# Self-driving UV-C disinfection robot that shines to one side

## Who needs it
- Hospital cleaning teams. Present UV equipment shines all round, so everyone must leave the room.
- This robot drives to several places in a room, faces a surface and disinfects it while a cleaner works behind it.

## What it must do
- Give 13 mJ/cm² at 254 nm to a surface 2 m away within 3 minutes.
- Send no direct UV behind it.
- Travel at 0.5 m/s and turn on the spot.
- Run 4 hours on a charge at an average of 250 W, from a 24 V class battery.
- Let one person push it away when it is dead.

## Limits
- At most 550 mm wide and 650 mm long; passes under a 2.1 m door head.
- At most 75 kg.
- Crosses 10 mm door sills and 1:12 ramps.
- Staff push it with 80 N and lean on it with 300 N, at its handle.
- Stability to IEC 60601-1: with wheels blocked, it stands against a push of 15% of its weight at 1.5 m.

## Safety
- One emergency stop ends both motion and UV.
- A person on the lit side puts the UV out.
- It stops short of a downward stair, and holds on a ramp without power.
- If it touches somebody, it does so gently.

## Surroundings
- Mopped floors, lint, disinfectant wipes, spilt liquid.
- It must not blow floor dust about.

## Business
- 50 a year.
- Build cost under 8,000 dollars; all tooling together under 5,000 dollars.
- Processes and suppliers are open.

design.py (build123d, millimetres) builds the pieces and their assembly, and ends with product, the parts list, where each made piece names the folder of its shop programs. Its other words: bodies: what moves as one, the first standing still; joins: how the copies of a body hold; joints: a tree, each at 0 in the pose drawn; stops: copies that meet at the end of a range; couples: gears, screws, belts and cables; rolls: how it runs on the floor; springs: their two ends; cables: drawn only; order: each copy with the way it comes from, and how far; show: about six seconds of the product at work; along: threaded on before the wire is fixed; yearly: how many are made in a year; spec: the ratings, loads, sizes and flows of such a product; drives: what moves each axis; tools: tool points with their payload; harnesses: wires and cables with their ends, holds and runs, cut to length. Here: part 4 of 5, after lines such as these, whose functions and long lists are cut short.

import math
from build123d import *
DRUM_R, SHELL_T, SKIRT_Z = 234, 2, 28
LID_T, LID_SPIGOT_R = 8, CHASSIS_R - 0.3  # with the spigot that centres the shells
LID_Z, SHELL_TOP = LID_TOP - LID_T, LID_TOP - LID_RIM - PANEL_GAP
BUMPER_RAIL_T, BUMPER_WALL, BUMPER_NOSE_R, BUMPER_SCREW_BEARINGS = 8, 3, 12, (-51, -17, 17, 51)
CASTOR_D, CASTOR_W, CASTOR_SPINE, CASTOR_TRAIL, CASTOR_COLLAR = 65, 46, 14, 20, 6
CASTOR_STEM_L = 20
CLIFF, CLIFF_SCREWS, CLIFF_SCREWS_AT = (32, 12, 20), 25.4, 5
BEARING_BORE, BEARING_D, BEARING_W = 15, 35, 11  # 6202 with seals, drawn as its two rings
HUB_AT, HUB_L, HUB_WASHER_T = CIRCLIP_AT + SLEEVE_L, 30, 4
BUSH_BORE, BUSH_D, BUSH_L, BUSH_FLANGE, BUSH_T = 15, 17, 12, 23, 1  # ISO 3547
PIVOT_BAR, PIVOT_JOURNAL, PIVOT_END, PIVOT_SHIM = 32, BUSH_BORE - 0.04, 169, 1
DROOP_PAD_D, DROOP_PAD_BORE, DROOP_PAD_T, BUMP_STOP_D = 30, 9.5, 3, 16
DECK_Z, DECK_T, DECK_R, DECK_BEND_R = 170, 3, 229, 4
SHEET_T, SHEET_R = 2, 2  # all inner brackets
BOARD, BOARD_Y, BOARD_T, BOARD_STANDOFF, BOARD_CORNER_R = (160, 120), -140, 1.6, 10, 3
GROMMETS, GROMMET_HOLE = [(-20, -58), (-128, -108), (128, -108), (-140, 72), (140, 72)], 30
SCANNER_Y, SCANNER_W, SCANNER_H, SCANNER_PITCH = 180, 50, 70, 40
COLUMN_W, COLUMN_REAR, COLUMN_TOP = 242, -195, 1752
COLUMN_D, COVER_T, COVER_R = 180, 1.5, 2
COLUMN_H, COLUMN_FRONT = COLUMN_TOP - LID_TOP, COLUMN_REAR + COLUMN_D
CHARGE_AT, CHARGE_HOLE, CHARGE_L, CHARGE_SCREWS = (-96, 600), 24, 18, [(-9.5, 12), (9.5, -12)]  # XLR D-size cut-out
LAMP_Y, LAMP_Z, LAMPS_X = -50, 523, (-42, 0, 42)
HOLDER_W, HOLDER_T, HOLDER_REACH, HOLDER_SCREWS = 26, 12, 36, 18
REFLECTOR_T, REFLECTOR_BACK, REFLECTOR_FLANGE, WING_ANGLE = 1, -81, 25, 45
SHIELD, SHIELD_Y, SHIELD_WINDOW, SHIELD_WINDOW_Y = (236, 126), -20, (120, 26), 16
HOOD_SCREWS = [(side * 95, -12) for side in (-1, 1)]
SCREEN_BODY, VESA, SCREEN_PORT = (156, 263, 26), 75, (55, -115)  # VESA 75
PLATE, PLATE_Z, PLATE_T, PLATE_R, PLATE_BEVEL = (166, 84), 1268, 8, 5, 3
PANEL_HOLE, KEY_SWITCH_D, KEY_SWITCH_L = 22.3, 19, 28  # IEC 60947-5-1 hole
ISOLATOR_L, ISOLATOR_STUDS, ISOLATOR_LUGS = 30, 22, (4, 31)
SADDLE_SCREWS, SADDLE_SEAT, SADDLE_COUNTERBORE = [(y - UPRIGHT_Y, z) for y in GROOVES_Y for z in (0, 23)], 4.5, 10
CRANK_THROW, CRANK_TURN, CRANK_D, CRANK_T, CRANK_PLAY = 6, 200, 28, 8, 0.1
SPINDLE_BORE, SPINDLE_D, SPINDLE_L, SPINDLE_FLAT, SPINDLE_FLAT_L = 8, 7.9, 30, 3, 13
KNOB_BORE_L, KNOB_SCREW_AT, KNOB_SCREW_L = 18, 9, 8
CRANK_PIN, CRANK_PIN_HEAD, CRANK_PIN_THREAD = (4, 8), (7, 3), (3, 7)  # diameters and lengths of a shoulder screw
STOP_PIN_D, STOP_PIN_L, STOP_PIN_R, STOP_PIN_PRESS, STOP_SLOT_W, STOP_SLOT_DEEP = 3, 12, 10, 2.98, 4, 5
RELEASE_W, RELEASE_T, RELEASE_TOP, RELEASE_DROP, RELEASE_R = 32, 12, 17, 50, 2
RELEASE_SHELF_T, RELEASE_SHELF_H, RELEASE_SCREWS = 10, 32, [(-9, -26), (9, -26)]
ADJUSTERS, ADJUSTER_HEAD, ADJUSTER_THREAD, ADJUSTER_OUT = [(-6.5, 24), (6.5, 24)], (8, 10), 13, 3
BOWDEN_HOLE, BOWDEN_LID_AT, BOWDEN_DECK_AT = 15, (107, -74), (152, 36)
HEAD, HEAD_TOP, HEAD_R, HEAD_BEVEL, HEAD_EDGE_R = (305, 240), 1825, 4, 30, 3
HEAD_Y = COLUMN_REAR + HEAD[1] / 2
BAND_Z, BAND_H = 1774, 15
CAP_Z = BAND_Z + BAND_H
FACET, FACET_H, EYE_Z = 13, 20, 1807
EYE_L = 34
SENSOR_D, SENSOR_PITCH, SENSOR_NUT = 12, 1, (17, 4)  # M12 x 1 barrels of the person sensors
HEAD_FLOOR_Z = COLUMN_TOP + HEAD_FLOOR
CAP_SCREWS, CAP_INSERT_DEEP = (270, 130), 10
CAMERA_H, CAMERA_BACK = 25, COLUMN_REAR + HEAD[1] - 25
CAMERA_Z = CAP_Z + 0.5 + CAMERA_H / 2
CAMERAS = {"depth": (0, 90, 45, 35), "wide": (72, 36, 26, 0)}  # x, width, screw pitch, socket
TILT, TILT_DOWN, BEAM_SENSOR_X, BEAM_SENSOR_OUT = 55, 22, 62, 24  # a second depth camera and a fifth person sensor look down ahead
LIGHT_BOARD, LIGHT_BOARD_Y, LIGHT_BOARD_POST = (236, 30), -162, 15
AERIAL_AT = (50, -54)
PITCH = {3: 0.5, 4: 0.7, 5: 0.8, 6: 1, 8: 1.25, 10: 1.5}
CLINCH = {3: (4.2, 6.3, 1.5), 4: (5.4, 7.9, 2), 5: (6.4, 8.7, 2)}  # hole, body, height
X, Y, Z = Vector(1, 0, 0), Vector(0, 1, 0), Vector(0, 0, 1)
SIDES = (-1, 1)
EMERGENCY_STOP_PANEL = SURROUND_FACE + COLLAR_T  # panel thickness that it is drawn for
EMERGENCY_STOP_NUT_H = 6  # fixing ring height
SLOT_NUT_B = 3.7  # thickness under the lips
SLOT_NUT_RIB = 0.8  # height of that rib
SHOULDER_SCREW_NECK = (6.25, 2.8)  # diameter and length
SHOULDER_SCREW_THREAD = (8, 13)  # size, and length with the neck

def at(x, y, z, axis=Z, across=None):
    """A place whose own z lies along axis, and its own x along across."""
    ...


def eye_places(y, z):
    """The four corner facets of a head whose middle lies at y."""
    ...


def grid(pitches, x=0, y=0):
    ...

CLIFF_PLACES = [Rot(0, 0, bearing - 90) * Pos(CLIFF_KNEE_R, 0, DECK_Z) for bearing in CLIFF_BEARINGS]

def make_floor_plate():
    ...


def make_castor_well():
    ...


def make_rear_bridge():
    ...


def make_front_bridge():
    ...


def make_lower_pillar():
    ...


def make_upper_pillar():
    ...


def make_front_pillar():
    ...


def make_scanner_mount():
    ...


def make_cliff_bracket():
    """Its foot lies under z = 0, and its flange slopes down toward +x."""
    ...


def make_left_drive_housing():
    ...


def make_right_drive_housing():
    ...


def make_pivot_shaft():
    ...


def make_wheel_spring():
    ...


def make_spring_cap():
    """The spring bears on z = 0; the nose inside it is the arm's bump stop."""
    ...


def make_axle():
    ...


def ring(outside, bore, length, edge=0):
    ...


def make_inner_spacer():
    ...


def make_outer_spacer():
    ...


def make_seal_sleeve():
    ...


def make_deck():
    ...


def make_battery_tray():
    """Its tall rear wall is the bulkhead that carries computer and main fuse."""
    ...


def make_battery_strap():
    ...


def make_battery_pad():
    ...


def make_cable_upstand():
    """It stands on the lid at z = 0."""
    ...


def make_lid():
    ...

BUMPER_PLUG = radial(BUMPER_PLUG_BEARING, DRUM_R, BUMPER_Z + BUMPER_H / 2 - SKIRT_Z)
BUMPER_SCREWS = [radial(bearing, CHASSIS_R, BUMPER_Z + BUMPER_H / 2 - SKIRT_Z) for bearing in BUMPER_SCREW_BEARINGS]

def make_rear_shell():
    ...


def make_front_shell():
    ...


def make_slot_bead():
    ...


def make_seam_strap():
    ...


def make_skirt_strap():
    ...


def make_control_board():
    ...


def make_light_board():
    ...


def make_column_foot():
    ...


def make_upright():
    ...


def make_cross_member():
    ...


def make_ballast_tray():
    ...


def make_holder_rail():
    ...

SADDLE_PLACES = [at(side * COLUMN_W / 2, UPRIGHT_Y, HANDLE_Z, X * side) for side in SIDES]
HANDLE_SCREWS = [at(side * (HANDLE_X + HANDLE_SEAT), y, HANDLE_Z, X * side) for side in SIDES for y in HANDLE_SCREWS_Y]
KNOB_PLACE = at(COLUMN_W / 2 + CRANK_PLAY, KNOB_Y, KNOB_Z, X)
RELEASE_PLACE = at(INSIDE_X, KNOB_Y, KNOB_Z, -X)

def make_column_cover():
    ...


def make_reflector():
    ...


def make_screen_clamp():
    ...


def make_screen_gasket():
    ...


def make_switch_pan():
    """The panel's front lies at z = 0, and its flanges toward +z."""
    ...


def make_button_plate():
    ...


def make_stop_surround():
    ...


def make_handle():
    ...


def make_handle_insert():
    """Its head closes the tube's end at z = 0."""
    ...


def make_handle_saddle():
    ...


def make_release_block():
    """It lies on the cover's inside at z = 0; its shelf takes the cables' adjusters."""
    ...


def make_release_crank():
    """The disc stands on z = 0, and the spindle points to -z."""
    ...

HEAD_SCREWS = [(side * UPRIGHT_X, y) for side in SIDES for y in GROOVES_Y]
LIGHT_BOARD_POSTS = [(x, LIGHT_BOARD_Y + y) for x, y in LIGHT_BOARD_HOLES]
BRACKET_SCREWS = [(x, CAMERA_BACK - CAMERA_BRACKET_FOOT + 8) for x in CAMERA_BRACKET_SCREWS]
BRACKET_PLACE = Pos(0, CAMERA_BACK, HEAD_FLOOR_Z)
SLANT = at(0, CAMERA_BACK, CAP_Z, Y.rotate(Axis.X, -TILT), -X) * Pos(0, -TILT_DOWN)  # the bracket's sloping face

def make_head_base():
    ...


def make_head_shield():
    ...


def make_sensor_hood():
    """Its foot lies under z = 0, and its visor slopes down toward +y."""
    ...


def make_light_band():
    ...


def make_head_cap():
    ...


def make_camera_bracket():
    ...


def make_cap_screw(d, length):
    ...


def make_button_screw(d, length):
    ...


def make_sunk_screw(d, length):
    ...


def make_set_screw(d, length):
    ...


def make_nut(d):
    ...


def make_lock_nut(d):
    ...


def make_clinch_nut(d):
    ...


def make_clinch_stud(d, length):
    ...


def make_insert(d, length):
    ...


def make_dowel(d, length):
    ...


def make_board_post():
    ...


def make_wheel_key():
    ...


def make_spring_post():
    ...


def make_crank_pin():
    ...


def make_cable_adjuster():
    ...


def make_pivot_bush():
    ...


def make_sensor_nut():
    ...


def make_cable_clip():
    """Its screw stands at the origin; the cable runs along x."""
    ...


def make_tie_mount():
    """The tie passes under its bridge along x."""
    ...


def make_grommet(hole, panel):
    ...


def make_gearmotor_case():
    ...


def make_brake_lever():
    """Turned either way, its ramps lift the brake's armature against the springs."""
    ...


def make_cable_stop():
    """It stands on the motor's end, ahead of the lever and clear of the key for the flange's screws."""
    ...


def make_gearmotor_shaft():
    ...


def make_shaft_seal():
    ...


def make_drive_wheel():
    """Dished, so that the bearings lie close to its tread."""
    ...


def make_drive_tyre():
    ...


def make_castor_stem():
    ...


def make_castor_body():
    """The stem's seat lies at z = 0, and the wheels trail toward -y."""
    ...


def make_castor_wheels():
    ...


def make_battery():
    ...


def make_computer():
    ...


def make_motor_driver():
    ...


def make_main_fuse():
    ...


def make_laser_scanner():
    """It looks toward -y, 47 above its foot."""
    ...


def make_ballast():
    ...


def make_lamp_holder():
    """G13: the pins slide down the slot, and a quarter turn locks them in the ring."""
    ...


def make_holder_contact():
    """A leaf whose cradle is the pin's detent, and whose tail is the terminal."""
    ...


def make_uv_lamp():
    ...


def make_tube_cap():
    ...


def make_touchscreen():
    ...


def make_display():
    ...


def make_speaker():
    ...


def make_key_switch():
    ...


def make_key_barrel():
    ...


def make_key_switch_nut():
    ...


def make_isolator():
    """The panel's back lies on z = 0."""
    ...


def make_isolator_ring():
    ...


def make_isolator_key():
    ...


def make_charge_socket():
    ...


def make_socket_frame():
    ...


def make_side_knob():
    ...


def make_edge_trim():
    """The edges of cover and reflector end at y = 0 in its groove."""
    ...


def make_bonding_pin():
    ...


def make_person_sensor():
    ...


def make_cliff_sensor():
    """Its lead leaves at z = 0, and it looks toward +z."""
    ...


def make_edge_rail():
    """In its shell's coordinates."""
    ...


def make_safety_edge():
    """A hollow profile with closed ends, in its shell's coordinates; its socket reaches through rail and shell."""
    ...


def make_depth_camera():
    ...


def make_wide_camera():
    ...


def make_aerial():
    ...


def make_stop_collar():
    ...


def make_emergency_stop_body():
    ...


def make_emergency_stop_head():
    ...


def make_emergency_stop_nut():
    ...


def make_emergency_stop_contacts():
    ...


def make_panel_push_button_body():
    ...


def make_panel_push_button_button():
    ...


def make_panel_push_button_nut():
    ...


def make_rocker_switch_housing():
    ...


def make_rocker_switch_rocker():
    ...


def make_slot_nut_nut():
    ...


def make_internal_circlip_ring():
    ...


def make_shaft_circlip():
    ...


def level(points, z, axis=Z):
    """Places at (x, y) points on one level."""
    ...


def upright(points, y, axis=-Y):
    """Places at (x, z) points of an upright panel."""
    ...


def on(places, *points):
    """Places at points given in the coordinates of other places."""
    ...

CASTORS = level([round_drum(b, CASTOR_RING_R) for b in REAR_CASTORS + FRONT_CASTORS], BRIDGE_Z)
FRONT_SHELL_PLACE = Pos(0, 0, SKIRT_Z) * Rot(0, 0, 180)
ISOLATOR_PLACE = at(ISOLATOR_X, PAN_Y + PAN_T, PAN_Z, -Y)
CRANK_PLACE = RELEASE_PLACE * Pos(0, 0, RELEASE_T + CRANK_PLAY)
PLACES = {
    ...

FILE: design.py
    "Handle screw": HANDLE_SCREWS,
    "Saddle screw": on(SADDLE_PLACES, *[(x, y, SADDLE_SEAT) for x, y in SADDLE_SCREWS]),
    # brake release
    "Side knob": [KNOB_PLACE],
    "Knob screw": [KNOB_PLACE * at(0, -SPINDLE_FLAT - KNOB_SCREW_L, KNOB_SCREW_AT, -Y)],
    "Release block": [RELEASE_PLACE],
    "Release screw": [RELEASE_PLACE * at(x, y, -COVER_T, -Z) for x, y in RELEASE_SCREWS],
    "Release crank": [CRANK_PLACE],
    "Crank pin": on([CRANK_PLACE], (0, -CRANK_THROW, CRANK_T)),
    "Stop pin": on([CRANK_PLACE], (0, STOP_PIN_R, CRANK_T - STOP_PIN_L)),
    "Cable adjuster": [RELEASE_PLACE * at(x, -RELEASE_DROP - ADJUSTER_OUT, z, -Y) for x, z in ADJUSTERS],
    "Lid grommet": level([BOWDEN_LID_AT], LID_Z),
    "Deck grommet": level([BOWDEN_DECK_AT], DECK_Z),
    # head
    "Head base": [Pos(0, HEAD_Y, COLUMN_TOP)],
    "Head shield": [Pos(0, SHIELD_Y, COLUMN_TOP - REFLECTOR_T)],
    "Sensor hood": [Pos(0, 0, COLUMN_TOP - REFLECTOR_T)],
    "Hood screw": level(HOOD_SCREWS, COLUMN_TOP - REFLECTOR_T - SHEET_T, -Z),
    "Head washer": level(HEAD_SCREWS, HEAD_FLOOR_Z),
    "Head screw": level(HEAD_SCREWS, HEAD_FLOOR_Z + 1),
    "Cap insert": level(grid(CAP_SCREWS, y=HEAD_Y), BAND_Z),
    "Board post": level(LIGHT_BOARD_POSTS, HEAD_FLOOR_Z),
    "Light board": [Pos(0, LIGHT_BOARD_Y, HEAD_FLOOR_Z + LIGHT_BOARD_POST)],
    "Light board screw": level(LIGHT_BOARD_POSTS, HEAD_FLOOR_Z + LIGHT_BOARD_POST + BOARD_T),
    "Camera bracket": [BRACKET_PLACE],
    "Bracket screw": level(BRACKET_SCREWS, HEAD_FLOOR_Z + SHEET_T),
    "Depth camera": upright([(CAMERAS["depth"][0], CAMERA_Z)], CAMERA_BACK, Y) + [SLANT],
    "Wide camera": upright([(CAMERAS["wide"][0], CAMERA_Z)], CAMERA_BACK, Y),
    "Camera screw": upright([(x + side * pitch / 2, CAMERA_Z) for x, _, pitch, _ in CAMERAS.values() for side in SIDES], CAMERA_BACK - SHEET_T)
    + [SLANT * at(side * CAMERAS["depth"][2] / 2, 0, -SHEET_T, -Z) for side in SIDES],
    "Aerial": level([AERIAL_AT], HEAD_FLOOR_Z),
    "Light band": [Pos(0, HEAD_Y, BAND_Z)],
    "Head cap": [Pos(0, HEAD_Y, CAP_Z)],
    "Person sensor": eye_places(HEAD_Y, EYE_Z) + on([SLANT], (BEAM_SENSOR_X, 0, BEAM_SENSOR_OUT)),
    "Sensor nut": [SLANT * at(BEAM_SENSOR_X, 0, z, way) for z, way in ((0, -Z), (-SHEET_T, Z))],
    "Cap screw": level(grid(CAP_SCREWS, y=HEAD_Y), HEAD_TOP),
}


def copies(name, piece):
    return [place * piece for place in PLACES[name]]


if __name__ == "__main__":
    assembly = Compound(children=[
        *copies("Floor plate", make_floor_plate()),  # Floor plate
        *copies("Castor well", make_castor_well()),  # Castor well
        *copies("Rear bridge", make_rear_bridge()),  # Rear bridge
        *copies("Front bridge", make_front_bridge()),  # Front bridge
        *copies("Lower pillar", make_lower_pillar()),  # Lower pillar
        *copies("Front pillar", make_front_pillar()),  # Front pillar
        *copies("Pillar screw", make_sunk_screw(6, 25)),  # Pillar screw
        *copies("Front pillar screw", make_sunk_screw(6, 20)),  # Front pillar screw
        *copies("Pivot shaft", make_pivot_shaft()),  # Pivot shaft
        *copies("Drive dowel", make_dowel(6, 16)),  # Drive dowel
        *copies("Pivot screw", make_sunk_screw(6, 25)),  # Pivot screw
        *copies("Pivot bush", make_pivot_bush()),  # Pivot bush
        *copies("Pivot shim", ring(21, BUSH_BORE, PIVOT_SHIM)),  # Pivot shim
        *copies("Pivot circlip", make_shaft_circlip()),  # Pivot circlip
        *copies("Droop pad", ring(DROOP_PAD_D, DROOP_PAD_BORE, DROOP_PAD_T)),  # Droop pad
        *copies("Wheel spring", make_wheel_spring()),  # Wheel spring
        *copies("Spring cap", make_spring_cap()),  # Spring cap
        *copies("Spring post", make_spring_post()),  # Spring post
        *copies("Left drive housing", make_left_drive_housing()),  # Left drive housing
        *copies("Right drive housing", make_right_drive_housing()),  # Right drive housing
        *copies("Axle", make_axle()),  # Axle
        *copies("Bearing inner ring", ring(21.4, BEARING_BORE, BEARING_W)),  # Bearing inner ring
        *copies("Bearing outer ring", ring(BEARING_D, 21.9, BEARING_W, 0.3)),  # Bearing outer ring
        *copies("Inner spacer", make_inner_spacer()),  # Inner spacer
        *copies("Outer spacer", make_outer_spacer()),  # Outer spacer
        *copies("Seal sleeve", make_seal_sleeve()),  # Seal sleeve
        *copies("Bore circlip", make_internal_circlip_ring()),  # Bore circlip
        *copies("Shaft seal", make_shaft_seal()),  # Shaft seal
        *copies("Wheel key", make_wheel_key()),  # Wheel key
        *copies("Drive wheel", make_drive_wheel()),  # Drive wheel
        *copies("Drive tyre", make_drive_tyre()),  # Drive tyre
        *copies("Wheel washer", ring(25, 6.4, HUB_WASHER_T)),  # Wheel washer
        *copies("Wheel screw", make_cap_screw(6, 16)),  # Wheel screw
        *copies("Gearmotor case", make_gearmotor_case()),  # Gearmotor case
        *copies("Gearmotor shaft", make_gearmotor_shaft()),  # Gearmotor shaft
        *copies("Brake lever", make_brake_lever()),  # Brake lever
        *copies("Cable stop", make_cable_stop()),  # Cable stop
        *copies("Gearmotor screw", make_cap_screw(5, 20)),  # Gearmotor screw
        *copies("Motor driver", make_motor_driver()),  # Motor driver
        *copies("Driver screw", make_cap_screw(4, 10)),  # Driver screw
        *copies("Castor stem", make_castor_stem()),  # Castor stem
        *copies("Castor body", make_castor_body()),  # Castor body
        *copies("Castor wheels", make_castor_wheels()),  # Castor wheels
        *copies("Castor nut", make_lock_nut(10)),  # Castor nut
        *copies("Cliff bracket", make_cliff_bracket()),  # Cliff bracket
        *copies("Cliff sensor", make_cliff_sensor()),  # Cliff sensor
        *copies("Cliff screw", make_button_screw(3, 8)),  # Cliff screw
        *copies("Cliff stud", make_clinch_stud(4, 12)),  # Cliff stud
        *copies("Cliff nut", make_lock_nut(4)),  # Cliff nut
        *copies("Scanner mount", make_scanner_mount()),  # Scanner mount
        *copies("Laser scanner", make_laser_scanner()),  # Laser scanner
        *copies("Scanner screw", make_button_screw(3, 8)),  # Scanner screw
        *copies("Mount screw", make_button_screw(4, 12)),  # Mount screw
        *copies("Cable clip", make_cable_clip()),  # Cable clip
        *copies("Clip screw", make_button_screw(4, 8)),  # Clip screw
        *copies("Deck", make_deck()),  # Deck
        *copies("Tab nut", make_clinch_nut(4)),  # Tab nut
        *copies("Strap nut", make_clinch_nut(5)),  # Strap nut
        *copies("Board standoff", ring(CLINCH[3][0], 3, BOARD_STANDOFF)),  # Board standoff
        *copies("Grommet", make_grommet(GROMMET_HOLE, DECK_T)),  # Grommet
        *copies("Control board", make_control_board()),  # Control board
        *copies("Board screw", make_button_screw(3, 6)),  # Board screw
        *copies("Earth stud", make_clinch_stud(4, 12)),  # Earth stud
        *copies("Earth nut", make_lock_nut(4)),  # Earth nut
        *copies("Battery tray", make_battery_tray()),  # Battery tray
        *copies("Tray stud", make_clinch_stud(5, 12)),  # Tray stud
        *copies("Tray nut", make_lock_nut(5)),  # Tray nut
        *copies("Bulkhead stud", make_clinch_stud(4, 10)),  # Bulkhead stud
        *copies("Bulkhead nut", make_lock_nut(4)),  # Bulkhead nut
        *copies("Computer", make_computer()),  # Computer
        *copies("Main fuse", make_main_fuse()),  # Main fuse
        *copies("Battery", make_battery()),  # Battery
        *copies("Battery strap", make_battery_strap()),  # Battery strap
        *copies("Battery pad", make_battery_pad()),  # Battery pad
        *copies("Strap screw", make_cap_screw(5, 10)),  # Strap screw
        *copies("Pillar stud", make_set_screw(6, 30)),  # Pillar stud
        *copies("Upper pillar", make_upper_pillar()),  # Upper pillar
        *copies("Deck screw", make_button_screw(6, 16)),  # Deck screw
        *copies("Lid", make_lid()),  # Lid
        *copies("Lid screw", make_sunk_screw(6, 20)),  # Lid screw
        *copies("Front lid screw", make_sunk_screw(6, 20)),  # Front lid screw
        *copies("Cable upstand", make_cable_upstand()),  # Cable upstand
        *copies("Bonding pin", make_bonding_pin()),  # Bonding pin
        *copies("Rear shell", make_rear_shell()),  # Rear shell
        *copies("Slot bead", make_slot_bead()),  # Slot bead
        *copies("Front shell", make_front_shell()),  # Front shell
        *copies("Safety edge", make_safety_edge()),  # Safety edge
        *copies("Edge rail", make_edge_rail()),  # Edge rail
        *copies("Edge screw", make_button_screw(4, 8)),  # Edge screw
        *copies("Seam strap", make_seam_strap()),  # Seam strap
        *copies("Seam nut", make_clinch_nut(4)),  # Seam nut
        *copies("Skirt strap", make_skirt_strap()),  # Skirt strap
        *copies("Skirt nut", make_clinch_nut(4)),  # Skirt nut
        *copies("Seam screw", make_button_screw(4, 8)),  # Seam screw
        *copies("Shell screw", make_button_screw(4, 8)),  # Shell screw
        *copies("Column foot", make_column_foot()),  # Column foot
        *copies("Foot dowel", make_dowel(6, 12)),  # Foot dowel
        *copies("Foot bolt", make_cap_screw(8, 25)),  # Foot bolt
        *copies("Foot washer", ring(16, 8.4, 1.6)),  # Foot washer
        *copies("Foot nut", make_lock_nut(8)),  # Foot nut
        *copies("Upright", make_upright()),  # Upright
        *copies("Slot nut", make_slot_nut_nut()),  # Slot nut
        *copies("Gusset screw", make_button_screw(5, 10)),  # Gusset screw
        *copies("Cross member", make_cross_member()),  # Cross member
        *copies("Ballast tray", make_ballast_tray()),  # Ballast tray
        *copies("Holder rail", make_holder_rail()),  # Holder rail
        *copies("Frame screw", make_button_screw(5, 8)),  # Frame screw
        *copies("Ballast", make_ballast()),  # Ballast
        *copies("Ballast nut", make_clinch_nut(4)),  # Ballast nut
        *copies("Ballast screw", make_button_screw(4, 8)),  # Ballast screw
        *copies("Lamp holder", make_lamp_holder()),  # Lamp holder
        *copies("Holder contact", make_holder_contact()),  # Holder contact
        *copies("Holder screw", make_button_screw(3, 8)),  # Holder screw
        *copies("UV lamp", make_uv_lamp()),  # UV lamp
        *copies("Tube cap", make_tube_cap()),  # Tube cap
        *copies("Reflector", make_reflector()),  # Reflector
        *copies("Reflector nut", make_clinch_nut(4)),  # Reflector nut
        *copies("Reflector screw", make_button_screw(4, 6)),  # Reflector screw
        *copies("Column cover", make_column_cover()),  # Column cover
        *copies("Cover washer", ring(10, 5.3, 1)),  # Cover washer
        *copies("Cover screw", make_button_screw(5, 8)),  # Cover screw
        *copies("Edge trim", make_edge_trim()),  # Edge trim
        *copies("Screen gasket", make_screen_gasket()),  # Screen gasket
        *copies("Touchscreen", make_touchscreen()),  # Touchscreen
        *copies("Display", make_display()),  # Display
        *copies("Screen clamp", make_screen_clamp()),  # Screen clamp
        *copies("Screen screw", make_button_screw(4, 8)),  # Screen screw
        *copies("Button plate", make_button_plate()),  # Button plate
        *copies("Start button body", make_panel_push_button_body()),  # Start button body
        *copies("Start button", make_panel_push_button_button()),  # Start button
        *copies("Start button nut", make_panel_push_button_nut()),  # Start button nut
        *copies("Speaker", make_speaker()),  # Speaker
        *copies("Tie mount", make_tie_mount()),  # Tie mount
        *copies("Speaker screw", make_button_screw(3, 8)),  # Speaker screw
        *copies("Plate screw", make_button_screw(3, 6)),  # Plate screw
        *copies("Stop surround", make_stop_surround()),  # Stop surround
        *copies("Surround insert", make_insert(3, 4)),  # Surround insert
        *copies("Surround screw", make_button_screw(3, 6)),  # Surround screw
        *copies("Stop collar", make_stop_collar()),  # Stop collar
        *copies("Emergency stop body", make_emergency_stop_body()),  # Emergency stop body
        *copies("Emergency stop head", make_emergency_stop_head()),  # Emergency stop head
        *copies("Emergency stop nut", make_emergency_stop_nut()),  # Emergency stop nut
        *copies("Emergency stop contacts", make_emergency_stop_contacts()),  # Emergency stop contacts
        *copies("Key switch", make_key_switch()),  # Key switch
        *copies("Key barrel", make_key_barrel()),  # Key barrel
        *copies("Key switch nut", make_key_switch_nut()),  # Key switch nut
        *copies("Switch pan", make_switch_pan()),  # Switch pan
        *copies("Pan stud", make_clinch_stud(3, 8)),  # Pan stud
        *copies("Pan nut", make_lock_nut(3)),  # Pan nut
        *copies("Rocker housing", make_rocker_switch_housing()),  # Rocker housing
        *copies("Rocker", make_rocker_switch_rocker()),  # Rocker
        *copies("Isolator", make_isolator()),  # Isolator
        *copies("Isolator ring", make_isolator_ring()),  # Isolator ring
        *copies("Isolator key", make_isolator_key()),  # Isolator key
        *copies("Terminal nut", make_nut(6)),  # Terminal nut

        *copies("Charge socket", make_charge_socket()),  # Charge socket
        *copies("Socket screw", make_button_screw(3, 8)),  # Socket screw
        *copies("Socket frame", make_socket_frame()),  # Socket frame
        *copies("Handle", make_handle()),  # Handle
        *copies("Handle insert", make_handle_insert()),  # Handle insert
        *copies("Handle saddle", make_handle_saddle()),  # Handle saddle
        *copies("Handle screw", make_cap_screw(5, 20)),  # Handle screw
        *copies("Saddle screw", make_button_screw(5, 12)),  # Saddle screw
        *copies("Side knob", make_side_knob()),  # Side knob
        *copies("Knob screw", make_set_screw(4, KNOB_SCREW_L)),  # Knob screw
        *copies("Release block", make_release_block()),  # Release block
        *copies("Release screw", make_button_screw(4, 12)),  # Release screw
        *copies("Release crank", make_release_crank()),  # Release crank
        *copies("Crank pin", make_crank_pin()),  # Crank pin
        *copies("Stop pin", make_dowel(STOP_PIN_D, STOP_PIN_L)),  # Stop pin
        *copies("Cable adjuster", make_cable_adjuster()),  # Cable adjuster
        *copies("Lid grommet", make_grommet(BOWDEN_HOLE, LID_T)),  # Lid grommet
        *copies("Deck grommet", make_grommet(BOWDEN_HOLE, DECK_T)),  # Deck grommet
        *copies("Head base", make_head_base()),  # Head base
        *copies("Head shield", make_head_shield()),  # Head shield
        *copies("Sensor hood", make_sensor_hood()),  # Sensor hood
        *copies("Hood screw", make_button_screw(4, 12)),  # Hood screw
        *copies("Head washer", ring(10, 5.3, 1)),  # Head washer
        *copies("Head screw", make_cap_screw(5, 20)),  # Head screw
        *copies("Cap insert", make_insert(4, 8)),  # Cap insert
        *copies("Board post", make_board_post()),  # Board post
        *copies("Light board", make_light_board()),  # Light board
        *copies("Light board screw", make_button_screw(3, 6)),  # Light board screw
        *copies("Camera bracket", make_camera_bracket()),  # Camera bracket
        *copies("Bracket screw", make_button_screw(4, 10)),  # Bracket screw
        *copies("Depth camera", make_depth_camera()),  # Depth camera
        *copies("Wide camera", make_wide_camera()),  # Wide camera
        *copies("Camera screw", make_button_screw(3, 6)),  # Camera screw
        *copies("Aerial", make_aerial()),  # Aerial
        *copies("Light band", make_light_band()),  # Light band
        *copies("Head cap", make_head_cap()),  # Head cap
        *copies("Person sensor", make_person_sensor()),  # Person sensor
        *copies("Sensor nut", make_sensor_nut()),  # Sensor nut
        *copies("Cap screw", make_sunk_screw(4, 60)),  # Cap screw
    ])


# ---------------------------------------------------------------- the product


def made(folder, material, finish):
    return {"folder": folder, "material": material, "finish": finish}


def unit(name, material, finish, grams, **more):
    return {"bought": name, "material": material, "finish": finish, "grams": grams, **more}


def thread(male, d, xy, start, end, pitch=None):
    return {"male": male, "d": d, "pitch": pitch or PITCH[d], "from": [*xy, start], "to": [*xy, end]}


def thread_along(place, d, start, end):
    """A tapped hole along the z of a place in the piece."""
    return {"male": False, "d": d, "pitch": PITCH[d], "from": (place * Pos(0, 0, start)).position, "to": (place * Pos(0, 0, end)).position}


def camera_threads(kind):
    return [thread(False, 3, (side * CAMERAS[kind][2] / 2, 0), 0, 6) for side in SIDES]


def every(*names):
    return [f"{name}-{k + 1}" for name in names for k in range(len(PLACES[name]))]


def share(name, k, of=2):
    """The copies of a piece that belong to the k-th of several like sub-assemblies."""
    count = len(PLACES[name]) // of
    return every(name)[(k - 1) * count:k * count]


def place_of(copy):
    name, _, number = copy.rpartition("-")
    return PLACES[name][int(number) - 1]


def axis_of(copy):
    return Plane(place_of(copy)).z_dir


def put(copies, way=Z, travel=60):
    return {"put": [copies] if isinstance(copies, str) else copies, "from": way, "travel": travel}


def fit(copies, travel=30, way=1):
    """Steps that bring each copy in along its own axis."""
    steps = {}
    for copy in copies:
        steps.setdefault(tuple(round(c, 6) for c in axis_of(copy) * way), []).append(copy)
    return [put(same, axis, travel) for axis, same in steps.items()]


def group(name, first, *steps):
    return {"group": name, "steps": [{"put": [first]}, *steps]}


def joint(name, kind, base, place, axis, **more):
    return {"name": name, "type": kind, "on": base, "moves": name, "at": place.position, "axis": axis, **more}


def joined(copies, to, how):
    return [[copy, to, how] for copy in copies]


def half_of(copies, way):
    """Those that lie on that side of the robot's middle."""
    return [copy for copy in copies if place_of(copy).position.dot(way) > 0]


def castor(k):
    return [f"Castor stem-{k}", f"Castor body-{k}", f"Castor wheels-{k}"]


def drive_steps(k, out):
    """The arm is built on the bench and slid on to its journal; the wheel follows the circlip."""
    bearing = lambda n: [f"Bearing inner ring-{n}", f"Bearing outer ring-{n}"]
    return [
        group(f"drive {k}", HOUSINGS[k], *fit(share("Pivot bush", k)),
              put(bearing(2 * k - 1), out), put(f"Axle-{k}", -out, 110),
              put([f"Inner spacer-{k}", f"Outer spacer-{k}"], out, 80), put(bearing(2 * k), out, 80),
              put(f"Bore circlip-{k}", out), put(f"Seal sleeve-{k}", out), put(f"Shaft seal-{k}", out), put(f"Wheel key-{k}"),
              put([f"{name}-{k}" for name in ("Gearmotor case", "Gearmotor shaft", "Brake lever", "Cable stop")], -out), put(share("Gearmotor screw", k), -out, 130)),
        put(f"@drive {k}", out, 240), put(f"Pivot shim-{k}", out), put(f"Pivot circlip-{k}", out),
        put([f"Drive wheel-{k}", f"Drive tyre-{k}"], out, 80), put(f"Wheel washer-{k}", out), put(f"Wheel screw-{k}", out)]


STEEL, SHEET, BAR = "mild steel S235", "aluminium 5052-H32", "aluminium 6061-T6"
WHITE, GREY = "white paint", "#54585e paint"
GEARMOTOR = "brushless planetary gear motor 60 mm, 24 V 100 W, 16:1, 187 rpm, 8 N m, with spring-applied brake 0.32 N m, release lever with switch and cable stop, Hall sensors and 2500-line encoder"
WHEEL = "polyurethane drive wheel 150 x 40, offset hub, bore 15 with keyway, 150 kg"
CASTOR = f"twin-wheel medical castor {CASTOR_D}, ball-race swivel, M10 x {CASTOR_STEM_L}, 60 kg"
HOLDER = "G13 twist-lock holder, UV-stable, 500 V, shrouded push-in terminals"
EDGE = "pressure-sensitive safety edge 30 x 60, 40 overtravel, on a rail curved to R234, with 8k2 end resistor"
LAMP = "germicidal UV-C lamp T8 36 W, 254 nm, G13, shatterproof coating"
SCREEN_UNIT = "panel-mount touch monitor 11 inch, USB-C, 5 V 6 W"
START = "green start button 22 mm, momentary, 5 A, lit 12 V, on an 8 mm panel"
STOP = "mushroom emergency stop 22 mm, 40 mm head, twist release, 2 NC 3 A, on a 4 mm panel"
KEY_SWITCH = "key switch 19 mm, double-D barrel, 2 positions, maintained, 1 A"
ROCKER = "rectangular rocker switch 31 x 25, cut-out 28.5 x 22, 1-pole, 16 A"
ISOLATOR = "battery isolator switch 48 V 50 A with red key and two locating lugs"
WHEELS = {1: "left wheel", 2: "right wheel"}
ARMS = {1: "left arm", 2: "right arm"}
BRAKES = {1: "left brake lever", 2: "right brake lever"}
HOUSINGS = {1: "Left drive housing-1", 2: "Right drive housing-1"}
CASTOR_NUMBERS = range(1, len(CASTORS) + 1)
CLIFF_NUMBERS = range(1, len(CLIFF_PLACES) + 1)
TURNS_WITH_WHEEL = ("Axle", "Bearing inner ring", "Inner spacer", "Seal sleeve", "Wheel key", "Drive wheel", "Drive tyre", "Wheel washer", "Wheel screw", "Gearmotor shaft")
SWINGS_WITH_ARM = ("Pivot bush", "Bearing outer ring", "Outer spacer", "Bore circlip", "Shaft seal", "Gearmotor case", "Cable stop", "Gearmotor screw")

PIECES = {
    "Floor plate": made("floor_plate", STEEL, GREY),
    "Castor well": made("castor_well", STEEL, GREY),
    "Rear bridge": made("rear_bridge", STEEL, GREY),
    "Front bridge": made("front_bridge", STEEL, GREY),
    "Lower pillar": made("lower_pillar", BAR, "aluminium"),
    "Front pillar": made("front_pillar", BAR, "aluminium"),
    "Pillar screw": {"bought": "ISO10642 M6x25", "finish": "stainless steel"},
    "Front pillar screw": {"bought": "ISO10642 M6x20", "finish": "stainless steel"},
    "Pivot shaft": made("pivot_shaft", "stainless steel 303", "stainless steel"),
    "Drive dowel": {"bought": "ISO2338 6x16"},
    "Pivot screw": {"bought": "ISO10642 M6x25", "finish": "stainless steel"},
    "Pivot bush": unit("flanged plain bush 15 x 17 x 12, flange 23, plastic", "filled pa6 with solid lubricant", "dark grey plastic", 1.15),
    "Pivot shim": unit("shim ring 15 x 21 x 1, steel, DIN 988", "steel", "steel", 1.3),
    "Pivot circlip": unit("shaft circlip DIN 471 15 x 1, groove 14.3 x 1.1", "spring steel", "blackened spring steel", 0.7, flexible=True),
    "Droop pad": unit("rubber washer 9.5 x 30 x 3", "rubber EPDM", "black rubber", 2.3),
    "Wheel spring": made("wheel_spring", "spring steel", "steel"),
    "Spring cap": made("spring_cap", "acetal (POM)", "black plastic"),
    "Spring post": unit("shoulder screw 10 x 100, M8, ISO 7379, 12.9", "alloy steel 12.9", "blackened steel", 76,
                        threads=[thread(True, 8, (0, 0), -SHOULDER_SCREW_NECK[1], -SHOULDER_SCREW_THREAD[1])]),
    "Left drive housing": made("left_drive_housing", BAR, "aluminium"),
    "Right drive housing": made("right_drive_housing", BAR, "aluminium"),
    "Axle": made("axle", "steel C45", "blackened steel"),
    "Bearing inner ring": {"bought": "BEARING 6202"},
    "Bearing outer ring": {"bought": "BEARING 6202"},
    "Inner spacer": made("inner_spacer", "stainless steel 303", "stainless steel"),
    "Outer spacer": made("outer_spacer", "stainless steel 303", "stainless steel"),
    "Seal sleeve": made("seal_sleeve", "stainless steel 303", "stainless steel"),
    "Bore circlip": unit("bore circlip DIN 472 35 x 1.5, groove 37 x 1.6", "spring steel", "blackened spring steel", 3.3, flexible=True),
    "Shaft seal": unit("rotary shaft seal 20 x 35 x 7, type A, nbr", "rubber NBR", "black rubber", 7),
    "Wheel key": unit("parallel key DIN6885 A 5 x 5 x 20, steel C45", "steel C45", "steel", 3.7),
    "Drive wheel": unit(WHEEL, "aluminium", "aluminium", 530),
    "Drive tyre": unit(WHEEL, "polyurethane", "dark grey rubber", 205),
    "Wheel washer": unit("shaft-end washer M6, 25 x 4, zinc steel", "steel", "zinc steel", 14),
    "Wheel screw": {"bought": "ISO4762 M6x16"},
    "Gearmotor case": unit(GEARMOTOR, "steel", "black paint", 1480),
    "Gearmotor shaft": unit(GEARMOTOR, "steel", "steel", 36),
    "Brake lever": unit(GEARMOTOR, "steel", "zinc steel", 11),
    "Cable stop": unit(GEARMOTOR, "aluminium", "aluminium", 12),
    "Gearmotor screw": {"bought": "ISO4762 M5x20"},
    "Motor driver": unit("two-channel brushless motor driver 24 V, 2 x 10 A, encoder inputs, CAN", "aluminium", "blue anodised aluminium", 320),
    "Driver screw": {"bought": "ISO4762 M4x10"},
    "Castor stem": unit(CASTOR, "steel", "zinc steel", 25, threads=[thread(True, 10, (0, 0), 0, CASTOR_STEM_L)]),
    "Castor body": unit(CASTOR, "zinc", "#eceef0 paint", 130),
    "Castor wheels": unit(CASTOR, "pa6", "#2a2c30 plastic", 110),
    "Castor nut": {"bought": "ISO7040 M10"},
    "Cliff bracket": made("cliff_bracket", SHEET, "aluminium"),
    "Cliff sensor": unit("laser distance sensor 32 x 12 x 20, class 1, 12 V, 2 ms, PNP on within a window of 200 to 400 mm, with lead", "ABS", "black plastic", 15,
                         threads=[thread_along(at(s * CLIFF_SCREWS / 2, 0, CLIFF_SCREWS_AT, Y), 3, -CLIFF[1] / 2, CLIFF[1] / 2) for s in SIDES]),
    "Cliff screw": {"bought": "ISO7380 M3x8", "finish": "stainless steel"},
    "Cliff stud": {"bought": "STUD M4x12"},
    "Cliff nut": {"bought": "ISO10511 M4"},
    "Scanner mount": made("scanner_mount", "ASA", "black plastic"),
    "Laser scanner": unit("planar laser scanner 240 degrees, 5 V 2.5 W, with USB lead and two isolated field outputs, closed only while powered and clear", "PC", "black plastic", 160,
                          threads=[thread(False, 3, (s * SCANNER_PITCH / 2, 0), 0, 7) for s in SIDES]),
    "Scanner screw": {"bought": "ISO7380 M3x8", "finish": "stainless steel"},
    "Mount screw": {"bought": "ISO7380 M4x12", "finish": "stainless steel"},
    "Cable clip": unit("nylon P-clip 4 mm, M4, black", "PA6", "black plastic", 0.5),
    "Clip screw": {"bought": "ISO7380 M4x8", "finish": "stainless steel"},
    "Deck": made("deck", STEEL, "zinc steel"),
    "Tab nut": {"bought": "CLINCH M4"},
    "Strap nut": {"bought": "CLINCH M5"},
    "Board standoff": {"bought": "STANDOFF M3x10"},
    "Grommet": unit("rubber grommet for a 30 mm hole, 30 x 24, 3 mm panel", "rubber", "black rubber", 4),
    "Control board": made("control_board", "FR4", "green"),
    "Board screw": {"bought": "ISO7380 M3x6", "finish": "stainless steel"},
    "Earth stud": {"bought": "STUD M4x12"},
    "Earth nut": {"bought": "ISO10511 M4"},
    "Battery tray": made("battery_tray", SHEET, "aluminium"),
    "Tray stud": {"bought": "STUD M5x12"},
    "Tray nut": {"bought": "ISO7040 M5"},
    "Bulkhead stud": {"bought": "STUD M4x10"},
    "Bulkhead nut": {"bought": "ISO10511 M4"},
    "Computer": unit("fanless computer 12 V 15 W, 8 GB, with wireless module", "aluminium", "dark grey anodised aluminium", 650),
    "Main fuse": unit("blade fuse 15 A 32 V in a holder with 6.3 tabs, one in and two out", "PA6", "black plastic", 25),
    "Battery": unit("LiFePO4 battery pack 25.6 V 50 Ah with BMS protection, thermistor and CAN", "ABS", "#27456e plastic", 12500),
    "Battery strap": made("battery_strap", STEEL, "zinc steel"),
    "Battery pad": made("battery_pad", "foam", "black foam"),
    "Strap screw": {"bought": "ISO4762 M5x10"},
    "Pillar stud": {"bought": "ISO4026 M6x30"},
    "Upper pillar": made("upper_pillar", BAR, "aluminium"),
    "Deck screw": {"bought": "ISO7380 M6x16", "finish": "stainless steel"},
    "Lid": made("lid", BAR, WHITE),
    "Lid screw": {"bought": "ISO10642 M6x20", "finish": "stainless steel"},
    "Front lid screw": {"bought": "ISO10642 M6x20", "finish": WHITE},
    "Cable upstand": made("cable_upstand", "ASA", "white plastic"),
    "Bonding pin": unit("equipotential pin DIN 42801, M6", "brass", "nickel", 8, threads=[thread(True, 6, (0, 0), 0, -10)]),
    "Rear shell": made("rear_shell", SHEET, WHITE),
    "Slot bead": made("slot_bead", SHEET, WHITE),
    "Front shell": made("front_shell", SHEET, WHITE),
    "Safety edge": unit(EDGE, "rubber EPDM", "black rubber", 260),
    "Edge rail": unit(EDGE, "aluminium", "aluminium", 280, threads=[thread_along(p, 4, SHELL_T, SHELL_T + BUMPER_RAIL_T) for p in BUMPER_SCREWS]),
    "Edge screw": {"bought": "ISO7380 M4x8", "finish": "stainless steel"},
    "Seam strap": made("seam_strap", SHEET, WHITE),
    "Seam nut": {"bought": "CLINCH M4"},
    "Skirt strap": made("skirt_strap", SHEET, WHITE),
    "Skirt nut": {"bought": "CLINCH M4"},
    "Seam screw": {"bought": "ISO7380 M4x8", "finish": "stainless steel"},
    "Shell screw": {"bought": "ISO7380 M4x8", "finish": "stainless steel"},
    "Column foot": made("column_foot", STEEL, "zinc steel"),
    "Foot dowel": {"bought": "ISO2338 6x12"},
    "Foot bolt": {"bought": "ISO4762 M8x25"},
    "Foot washer": {"bought": "ISO7089 M8"},
    "Foot nut": {"bought": "ISO7040 M8"},
    "Upright": made("upright", "aluminium 6063-T6", "aluminium"),
    "Slot nut": unit("T-slot nut for profile, slot 5, M5, drop-in with ball, steel", "mild steel", "zinc steel", 2.2, threads=[thread(False, 5, (0, 0), SLOT_NUT_RIB, -SLOT_NUT_B)]),
    "Gusset screw": {"bought": "ISO7380 M5x10", "finish": "stainless steel"},
    "Cross member": made("cross_member", SHEET, "aluminium"),
    "Ballast tray": made("ballast_tray", SHEET, "aluminium"),
    "Holder rail": made("holder_rail", SHEET, "aluminium"),
    "Frame screw": {"bought": "ISO7380 M5x8", "finish": "stainless steel"},
    "Ballast": unit("electronic ballast 24 V DC for one T8 tube, 1.7 A", "aluminium", "light grey paint", 210),
    "Ballast nut": {"bought": "CLINCH M4"},
    "Ballast screw": {"bought": "ISO7380 M4x8", "finish": "stainless steel"},
    "Lamp holder": unit(HOLDER, "PBT-GF30", "white plastic", 14, threads=[thread(False, 3, (s * HOLDER_SCREWS / 2, 0), 0, 8) for s in SIDES]),
    "Holder contact": unit(HOLDER, "phosphor bronze", "brass", 0.55, flexible=True),
    "Holder screw": {"bought": "ISO7380 M3x8", "finish": "stainless steel"},
    "UV lamp": unit(LAMP, "glass", "#b4c4ff glass", 140),
    "Tube cap": unit(LAMP, "aluminium", "aluminium", 5),
    "Reflector": made("reflector", SHEET, "polished aluminium"),
    "Reflector nut": {"bought": "CLINCH M4"},
    "Reflector screw": {"bought": "ISO7380 M4x6", "finish": "stainless steel"},
    "Column cover": made("column_cover", SHEET, WHITE),
    "Cover washer": {"bought": "ISO7089 M5", "finish": "stainless steel"},
    "Cover screw": {"bought": "ISO7380 M5x8", "finish": "stainless steel"},
    "Edge trim": unit("self-gripping silicone edge trim with steel clip core, for a 2.5 mm edge, UV-stable", "silicone rubber", "white rubber", 35),
    "Screen gasket": made("screen_gasket", "foam", "black foam"),
    "Touchscreen": unit(SCREEN_UNIT, "ABS", "black plastic", 700, threads=[thread(False, 4, p, -SCREEN_BODY[2], 8 - SCREEN_BODY[2]) for p in grid((VESA, VESA))]),
    "Display": unit(SCREEN_UNIT, "PC", "#b9dcff plastic", 45),
    "Screen clamp": made("screen_clamp", SHEET, "aluminium"),
    "Screen screw": {"bought": "ISO7380 M4x8", "finish": "stainless steel"},
    "Button plate": made("button_plate", BAR, WHITE),
    "Start button body": unit(START, "stainless steel 304", "stainless steel", 28.8, threads=[thread(True, 22, (0, 0), 0, -16, 1)]),
    "Start button": unit(START, "stainless steel 304", "#35e0a0 plastic", 4.8),
    "Start button nut": unit(START, "nickel brass", "nickel", 5, threads=[thread(False, 22, (0, 0), -PLATE_T, -PLATE_T - 3, 1)]),
    "Speaker": unit("sealed loudspeaker 52 x 52 x 20, 8 ohm, 2 W", "ABS", "black plastic", 45),
    "Tie mount": unit("self-adhesive cable tie mount 19 x 19", "PA6", "white plastic", 1),
    "Speaker screw": {"bought": "ISO7380 M3x8", "finish": "stainless steel"},
    "Plate screw": {"bought": "ISO7380 M3x6", "finish": "stainless steel"},
    "Stop surround": made("stop_surround", "ASA", "white plastic"),
    "Surround insert": {"bought": "INSERT M3x4"},
    "Surround screw": {"bought": "ISO7380 M3x6", "finish": "stainless steel"},
    "Stop collar": unit("yellow backing disc 60 mm for a keyed 22 mm hole", "PC", "#e8c020 plastic", 3),
    "Emergency stop body": unit(STOP, "pa6", "black plastic", 14, threads=[thread(True, 22, (0, 0), -13, -0.5, 1.5)]),
    "Emergency stop head": unit(STOP, "pa6", "red plastic", 14),
    "Emergency stop nut": unit(STOP, "pa6", "grey plastic", 4, threads=[thread(False, 22, (0, 0), -EMERGENCY_STOP_PANEL - EMERGENCY_STOP_NUT_H, -EMERGENCY_STOP_PANEL, 1.5)]),
    "Emergency stop contacts": unit(STOP, "pa6", "grey plastic", 28),
    "Key switch": unit(KEY_SWITCH, "zinc", "dark grey metal", 30, threads=[thread(True, KEY_SWITCH_D, (0, 0), 0, -14, 1)]),
    "Key barrel": unit(KEY_SWITCH, "brass", "nickel", 12),
    "Key switch nut": unit(KEY_SWITCH, "brass", "nickel", 3, threads=[thread(False, KEY_SWITCH_D, (0, 0), 0, -3, 1)]),
    "Switch pan": made("switch_pan", "stainless steel 304", "brushed stainless steel"),
    "Pan stud": {"bought": "STUD M3x8", "finish": WHITE},
    "Pan nut": {"bought": "ISO10511 M3"},
    "Rocker housing": unit(ROCKER, "pa66", "black plastic", 9.4),
    "Rocker": unit(ROCKER, "pa66", "black plastic", 3.1),
    "Isolator": unit(ISOLATOR, "pa66", "black plastic", 75, threads=[thread(True, 22, (0, 0), 0, 12, 1.5), *[thread(True, 6, (0, s * ISOLATOR_STUDS / 2), -ISOLATOR_L - 3, -ISOLATOR_L - 14) for s in SIDES]]),
    "Isolator ring": unit(ISOLATOR, "pa66", "black plastic", 4, threads=[thread(False, 22, (0, 0), 0, 7, 1.5)]),
    "Isolator key": unit(ISOLATOR, "pa66", "#a01828 plastic", 6),
    "Terminal nut": {"bought": "ISO4032 M6"},
    "Charge socket": unit("XLR panel socket, D size, 3 poles, 16 A", "zinc", "black plastic", 22),
    "Socket screw": {"bought": "ISO7380 M3x8", "finish": "stainless steel"},
    "Socket frame": unit("fixing frame for a D-size flange, 2 x M3", "steel", "zinc steel", 9, threads=[thread(False, 3, p, 0, -3) for p in CHARGE_SCREWS]),
    "Handle": made("handle", "stainless steel 304", "polished stainless steel"),
    "Handle insert": made("handle_insert", "stainless steel 303", "stainless steel"),
    "Handle saddle": made("handle_saddle", BAR, WHITE),
    "Handle screw": {"bought": "ISO4762 M5x20", "finish": "stainless steel"},
    "Saddle screw": {"bought": "ISO7380 M5x12", "finish": "stainless steel"},
    "Side knob": unit("phenolic pear knob 46, brass bush bored 8 and tapped for a set screw", "bakelite", "black plastic", 75,
                      threads=[thread_along(at(0, 0, KNOB_SCREW_AT, -Y), 4, SPINDLE_FLAT, SPINDLE_BORE / 2 + KNOB_SCREW_L)]),
    "Knob screw": {"bought": "ISO4026 M4x8"},
    "Release block": made("release_block", "acetal (POM)", "black plastic"),
    "Release screw": {"bought": "ISO7380 M4x12", "finish": "stainless steel"},
    "Release crank": made("release_crank", "stainless steel 303", "stainless steel"),
    "Crank pin": unit("shoulder screw 4 x 8, M3, stainless", "stainless steel 303", "stainless steel", 2, threads=[thread(True, 3, (0, 0), 0, -CRANK_PIN_THREAD[1])]),
    "Stop pin": {"bought": "ISO2338 3x12"},
    "Cable adjuster": unit("Bowden barrel adjuster M5, knurled, self-locking", "brass", "nickel", 5, threads=[thread(True, 5, (0, 0), 0, -ADJUSTER_THREAD)]),
    "Lid grommet": unit("rubber grommet for a 15 mm hole, 15 x 9, 8 mm panel", "rubber", "black rubber", 1.9),
    "Deck grommet": unit("rubber grommet for a 15 mm hole, 15 x 9, 3 mm panel", "rubber", "black rubber", 1.3),
    "Head base": made("head_base", "ABS", WHITE),
    "Head shield": made("head_shield", SHEET, "polished aluminium"),
    "Sensor hood": made("sensor_hood", SHEET, "aluminium"),
    "Hood screw": {"bought": "ISO7380 M4x12", "finish": "stainless steel"},
    "Head washer": {"bought": "ISO7089 M5"},
    "Head screw": {"bought": "ISO4762 M5x20"},
    "Cap insert": {"bought": "INSERT M4x8"},
    "Board post": unit("hexagon standoff M3 x 15, male-female, brass", "brass", "brass", 3.3, threads=[thread(True, 3, (0, 0), 0, -6), thread(False, 3, (0, 0), LIGHT_BOARD_POST, LIGHT_BOARD_POST - 7)]),
    "Light board": made("light_board", "FR4", "white"),
    "Light board screw": {"bought": "ISO7380 M3x6", "finish": "stainless steel"},
    "Camera bracket": made("camera_bracket", SHEET, "aluminium"),
    "Bracket screw": {"bought": "ISO7380 M4x10", "finish": "stainless steel"},
    "Depth camera": unit("colour and depth camera, USB-C, 5 V 3 W", "aluminium", "dark grey anodised aluminium", 75, threads=camera_threads("depth")),
    "Wide camera": unit("wide-angle camera, USB-C, 5 V 1 W", "aluminium", "black anodised aluminium", 30, threads=camera_threads("wide")),
    "Camera screw": {"bought": "ISO7380 M3x6", "finish": "stainless steel"},
    "Aerial": unit("self-adhesive aerial 2.4 and 5 GHz with coax lead", "ABS", "black plastic", 12),
    "Light band": made("light_band", "acrylic", "#fff0e6 plastic"),
    "Head cap": made("head_cap", "ABS", WHITE),
    "Person sensor": unit("passive infrared person sensor M12 x 1, 12 V, 5 m, contact closed only while powered and clear", "ABS", "black plastic", 5,
                          threads=[thread(True, SENSOR_D, (0, 0), 0, -EYE_L, SENSOR_PITCH)]),
    "Sensor nut": unit("lock nut M12 x 1, 17 x 4, nickel brass", "brass", "nickel", 4.6, threads=[thread(False, SENSOR_D, (0, 0), 0, -SENSOR_NUT[1], SENSOR_PITCH)]),
    "Cap screw": {"bought": "ISO10642 M4x60", "finish": "stainless steel"},
}

ORDER = [
    {"put": ["Floor plate-1"]}, put(every("Castor well")), put(every("Rear bridge", "Front bridge")),
    put(every("Drive dowel")), put("Pivot shaft-1"), *fit(every("Pivot screw")), put(every("Droop pad")),
    *drive_steps(1, -X), *drive_steps(2, X),
    put(every("Wheel spring")), put(every("Spring cap")), put(every("Spring post"), Z, 130),
    put(every("Lower pillar", "Front pillar")), *fit(every("Pillar screw", "Front pillar screw"), 70), *fit(every("Pillar stud")),
    *[put(castor(k), -Z, 70) for k in CASTOR_NUMBERS], *fit(every("Castor nut")),
    *[step for k in (1, 2) for step in (
        group(f"scanner {k}", f"Scanner mount-{k}", put(f"Laser scanner-{k}"), *fit(share("Scanner screw", k))), put(f"@scanner {k}"))],
    *fit(every("Mount screw")), put(every("Cable clip")), *fit(every("Clip screw")),
    put("Motor driver-1"), *fit(every("Driver screw")),
    group("tray", "Battery tray-1", *fit(every("Tray stud", "Bulkhead stud"), way=-1), put(every("Computer", "Main fuse"), -Y), *fit(every("Bulkhead nut"), 60)),
    *[group(f"cliff {k}", f"Cliff bracket-{k}", put(f"Cliff sensor-{k}", -Z), *fit(share("Cliff screw", k, 4))) for k in CLIFF_NUMBERS],
    group("deck", "Deck-1", *fit(every("Tab nut", "Strap nut")), put(every("Board standoff") + ["Earth stud-1"], -Z), put(every("Cliff stud")),
          put(every("Grommet", "Deck grommet")), *[put(f"@cliff {k}", -Z) for k in CLIFF_NUMBERS], *fit(every("Cliff nut")),
          put("@tray"), *fit(every("Tray nut")), put("Control board-1"), *fit(every("Board screw")),
          put(every("Upper pillar")[4:]), *fit(every("Deck screw"))),
    put("@deck"), put(every("Upper pillar")[:2]), put("Battery-1", Z, 230),
    group("strap", "Battery strap-1", put("Battery pad-1", -Z, 190)), put("@strap", Z, 230), *fit(every("Strap screw")), put(every("Upper pillar")[2:4]),
    group("lid", "Lid-1", put(every("Foot dowel")), put("Bonding pin-1"), put(every("Cable upstand", "Lid grommet"))), put("@lid"), *fit(every("Lid screw", "Front lid screw")),
    *[group(f"upright {k}", f"Upright-{k}", put(half_of(every("Slot nut"), X * side), Z, COLUMN_H)) for k, side in enumerate(SIDES, 1)],
    *[group(f"rail {k}", f"Holder rail-{k}", put(share("Lamp holder", k) + share("Holder contact", k), Y), *fit(share("Holder screw", k), 60)) for k in (1, 2)],
    group("ballasts", "Ballast tray-1", *fit(every("Ballast nut")), put(every("Ballast"), Y), *fit(every("Ballast screw"), 40)),
    group("frame", "Column foot-1", put("Earth stud-2", -Z), put("@upright 1", -X), put("@upright 2", X), *fit(every("Gusset screw")),
          put(every("Cross member"), Y), put("@ballasts", Y), put("@rail 1", Y), put("@rail 2", Y), *fit(every("Frame screw"))),
    put("@frame"), *fit(every("Foot bolt")), *fit(every("Foot washer")), *fit(every("Foot nut", "Earth nut")),
    group("button plate", "Button plate-1", put(every("Start button body", "Start button"), -Y), put("Start button nut-1", Y)),
    group("stop", "Stop surround-1", *fit(every("Surround insert")), put("Stop collar-1", -Y),
          put(every("Emergency stop body", "Emergency stop head"), -Y), put("Emergency stop nut-1", Y),
          put(every("Key switch", "Key barrel"), -Y), put("Key switch nut-1", Y), put("Emergency stop contacts-1", Y)),
    group("pan", "Switch pan-1", *[put([f"Rocker housing-{k}", f"Rocker-{k}"], -Y) for k in (1, 2)],
          put("Isolator-1", Y), put("Isolator ring-1", -Y), {**put("Isolator key-1", -Y), "turn": {"at": ISOLATOR_PLACE.position, "axis": -Y, "angle": 90}}),
    group("cover", "Column cover-1", put(every("Pan stud"), -Y), put("@pan", Y, 200), *fit(every("Pan nut")),
          put("Screen gasket-1", -Y), put(every("Touchscreen", "Display"), -Y), put("Screen clamp-1", Y, 200), *fit(every("Screen screw")),
          put("@button plate", -Y), *fit(every("Plate screw")), put("Speaker-1", Y, 200), *fit(every("Speaker screw")),
          put("@stop", -Y), *fit(every("Surround screw")), put(every("Tie mount"), Y, 200)),
    put("@cover", -Y, 220), *fit(every("Cover washer")), *fit(every("Cover screw", "Terminal nut")),
    put("Charge socket-1", -X), put("Socket frame-1", X, 25), *fit(every("Socket screw")),
    group("crank", "Release crank-1", put("Stop pin-1", X), *fit(every("Crank pin"))),
    group("release", "Release block-1", put("@crank", -X), *fit(every("Cable adjuster"))),
    {"put": ["@release"], "path": [X * -20, Y * 150]}, *fit(every("Release screw")), put("Side knob-1", X), *fit(every("Knob screw")),
    *fit(every("Handle saddle")), *fit(every("Saddle screw")),
    group("handle", "Handle-1", put(every("Handle insert"), Y, 100)), put("@handle", -Y, 120), *fit(every("Handle screw"), 25),
    group("beam sensor", "Person sensor-5", *fit(["Sensor nut-1"])),
    group("cameras", "Camera bracket-1", *fit(every("Depth camera", "Wide camera"), 60), *fit(every("Camera screw")),
          put("@beam sensor", axis_of("Person sensor-5")), *fit(["Sensor nut-2"], way=-1)),
    group("head", "Head base-1", put("Head shield-1", -Z), put(every("Cap insert")), put(every("Board post")), put("Aerial-1")),
    put("@head"), put(every("Head washer")), *fit(every("Head screw")), put("Light board-1"), *fit(every("Light board screw")),
    put("Light band-1"), put("@cameras"), *fit(every("Bracket screw"), 60),
    group("cap", "Head cap-1", *fit(every("Person sensor")[:4], 50)), put("@cap"), *fit(every("Cap screw"), 70),
    group("reflector", "Reflector-1", *fit(every("Reflector nut"))), put("@reflector", Y, 330), *fit(every("Reflector screw")), put(every("Edge trim"), Y),
    put("Sensor hood-1", -Z), *fit(every("Hood screw"), 80),
    *[group(f"seam {k}", f"Seam strap-{k}", *fit(share("Seam nut", k))) for k in (1, 2)],
    *[group(f"skirt {k}", f"Skirt strap-{k}", *fit(share("Skirt nut", k))) for k in (1, 2)],
    group("rear shell", "Rear shell-1", put("Slot bead-1", -Y),
          put(["Safety edge-2", "Edge rail-2"], Plane(BUMPER_PLUG).z_dir), *fit(share("Edge screw", 2)),
          put("@seam 1", -X), put("@seam 2", X), put("@skirt 1", -X), put("@skirt 2", X),
          *fit(half_of(every("Seam screw"), -Y))),
    put("@rear shell", -Y, 300), *fit(half_of(every("Shell screw"), -Y)),
    group("front shell", "Front shell-1", put(["Safety edge-1", "Edge rail-1"], Plane(FRONT_SHELL_PLACE * BUMPER_PLUG).z_dir), *fit(share("Edge screw", 1))),
    put("@front shell", Y, 260), *fit(half_of(every("Shell screw", "Seam screw"), Y)),
    *[{"put": [f"UV lamp-{k}", *share("Tube cap", k, 3)], "turn": {"at": [x, LAMP_Y, LAMP_Z], "axis": Z, "angle": 90}, "path": [Y * 30, Z * -40, Y * 120]}  # under the hood
      for k, x in enumerate(LAMPS_X, 1)],
]

JOINS = [
    *joined(every("Castor well"), "Floor plate-1", "weld"),  # MAG fillets
    *joined(every("Castor well")[:3], "Rear bridge-1", "weld"),
    *joined(every("Castor well")[3:], "Front bridge-1", "weld"),
    ["Slot bead-1", "Rear shell-1", "weld"],  # TIG stitches along the slot's edge
    *[[f"Shaft seal-{k}", HOUSINGS[k], "press"] for k in WHEELS],  # its rubber rim is 0.2 oversize as sold, and drawn at size
    *[join for k in ARMS for join in joined(share("Pivot bush", k), HOUSINGS[k], "press")],  # oversize as sold for an H7 bore, and drawn at size
    *joined(every("Drive dowel"), "Floor plate-1", "press"),
    *joined(every("Foot dowel"), "Lid-1", "press"),
    ["Stop pin-1", "Release crank-1", "press"],
    *joined(every("Tab nut", "Strap nut", "Board standoff", "Cliff stud"), "Deck-1", "press"),  # these and the sheet's other nuts and studs clinch: the metal flows into a groove
    *joined(every("Tray stud", "Bulkhead stud"), "Battery tray-1", "press"),
    *joined(share("Seam nut", 1), "Seam strap-1", "press"),
    *joined(share("Seam nut", 2), "Seam strap-2", "press"),
    *joined(share("Skirt nut", 1), "Skirt strap-1", "press"),
    *joined(share("Skirt nut", 2), "Skirt strap-2", "press"),
    ["Earth stud-1", "Deck-1", "press"],
    ["Earth stud-2", "Column foot-1", "press"],
    *joined(every("Ballast nut"), "Ballast tray-1", "press"),
    *joined(every("Reflector nut"), "Reflector-1", "press"),
    *joined(every("Pan stud"), "Column cover-1", "press"),
    *joined(every("Surround insert"), "Stop surround-1", "press"),  # knurled and set hot
    *joined(every("Cap insert"), "Head base-1", "press"),  # knurled and set hot
    *joined(every("Rocker housing"), "Switch pan-1", "snap"),
    ["Emergency stop contacts-1", "Emergency stop body-1", "snap"],
    *joined(every("Handle insert"), "Handle-1", "glue"),  # epoxy; two pins through the screw holes clock each while it cures
    ["Cable upstand-1", "Lid-1", "glue"],  # bedded all round in sealant, as are the heads of the lid's screws and the foot's bolts
    *joined(every("Head shield", "Aerial"), "Head base-1", "glue"),  # transfer tape
    ["Battery pad-1", "Battery strap-1", "glue"],  # self-adhesive
    *joined(every("Screen gasket", "Tie mount"), "Column cover-1", "glue"),  # self-adhesive
    *joined(every("Edge trim"), "Column cover-1", "clamp"),  # pushed on dry, so that the reflector comes out for service
    ["Display-1", "Touchscreen-1", "glue"],  # bonded by the monitor's maker
]
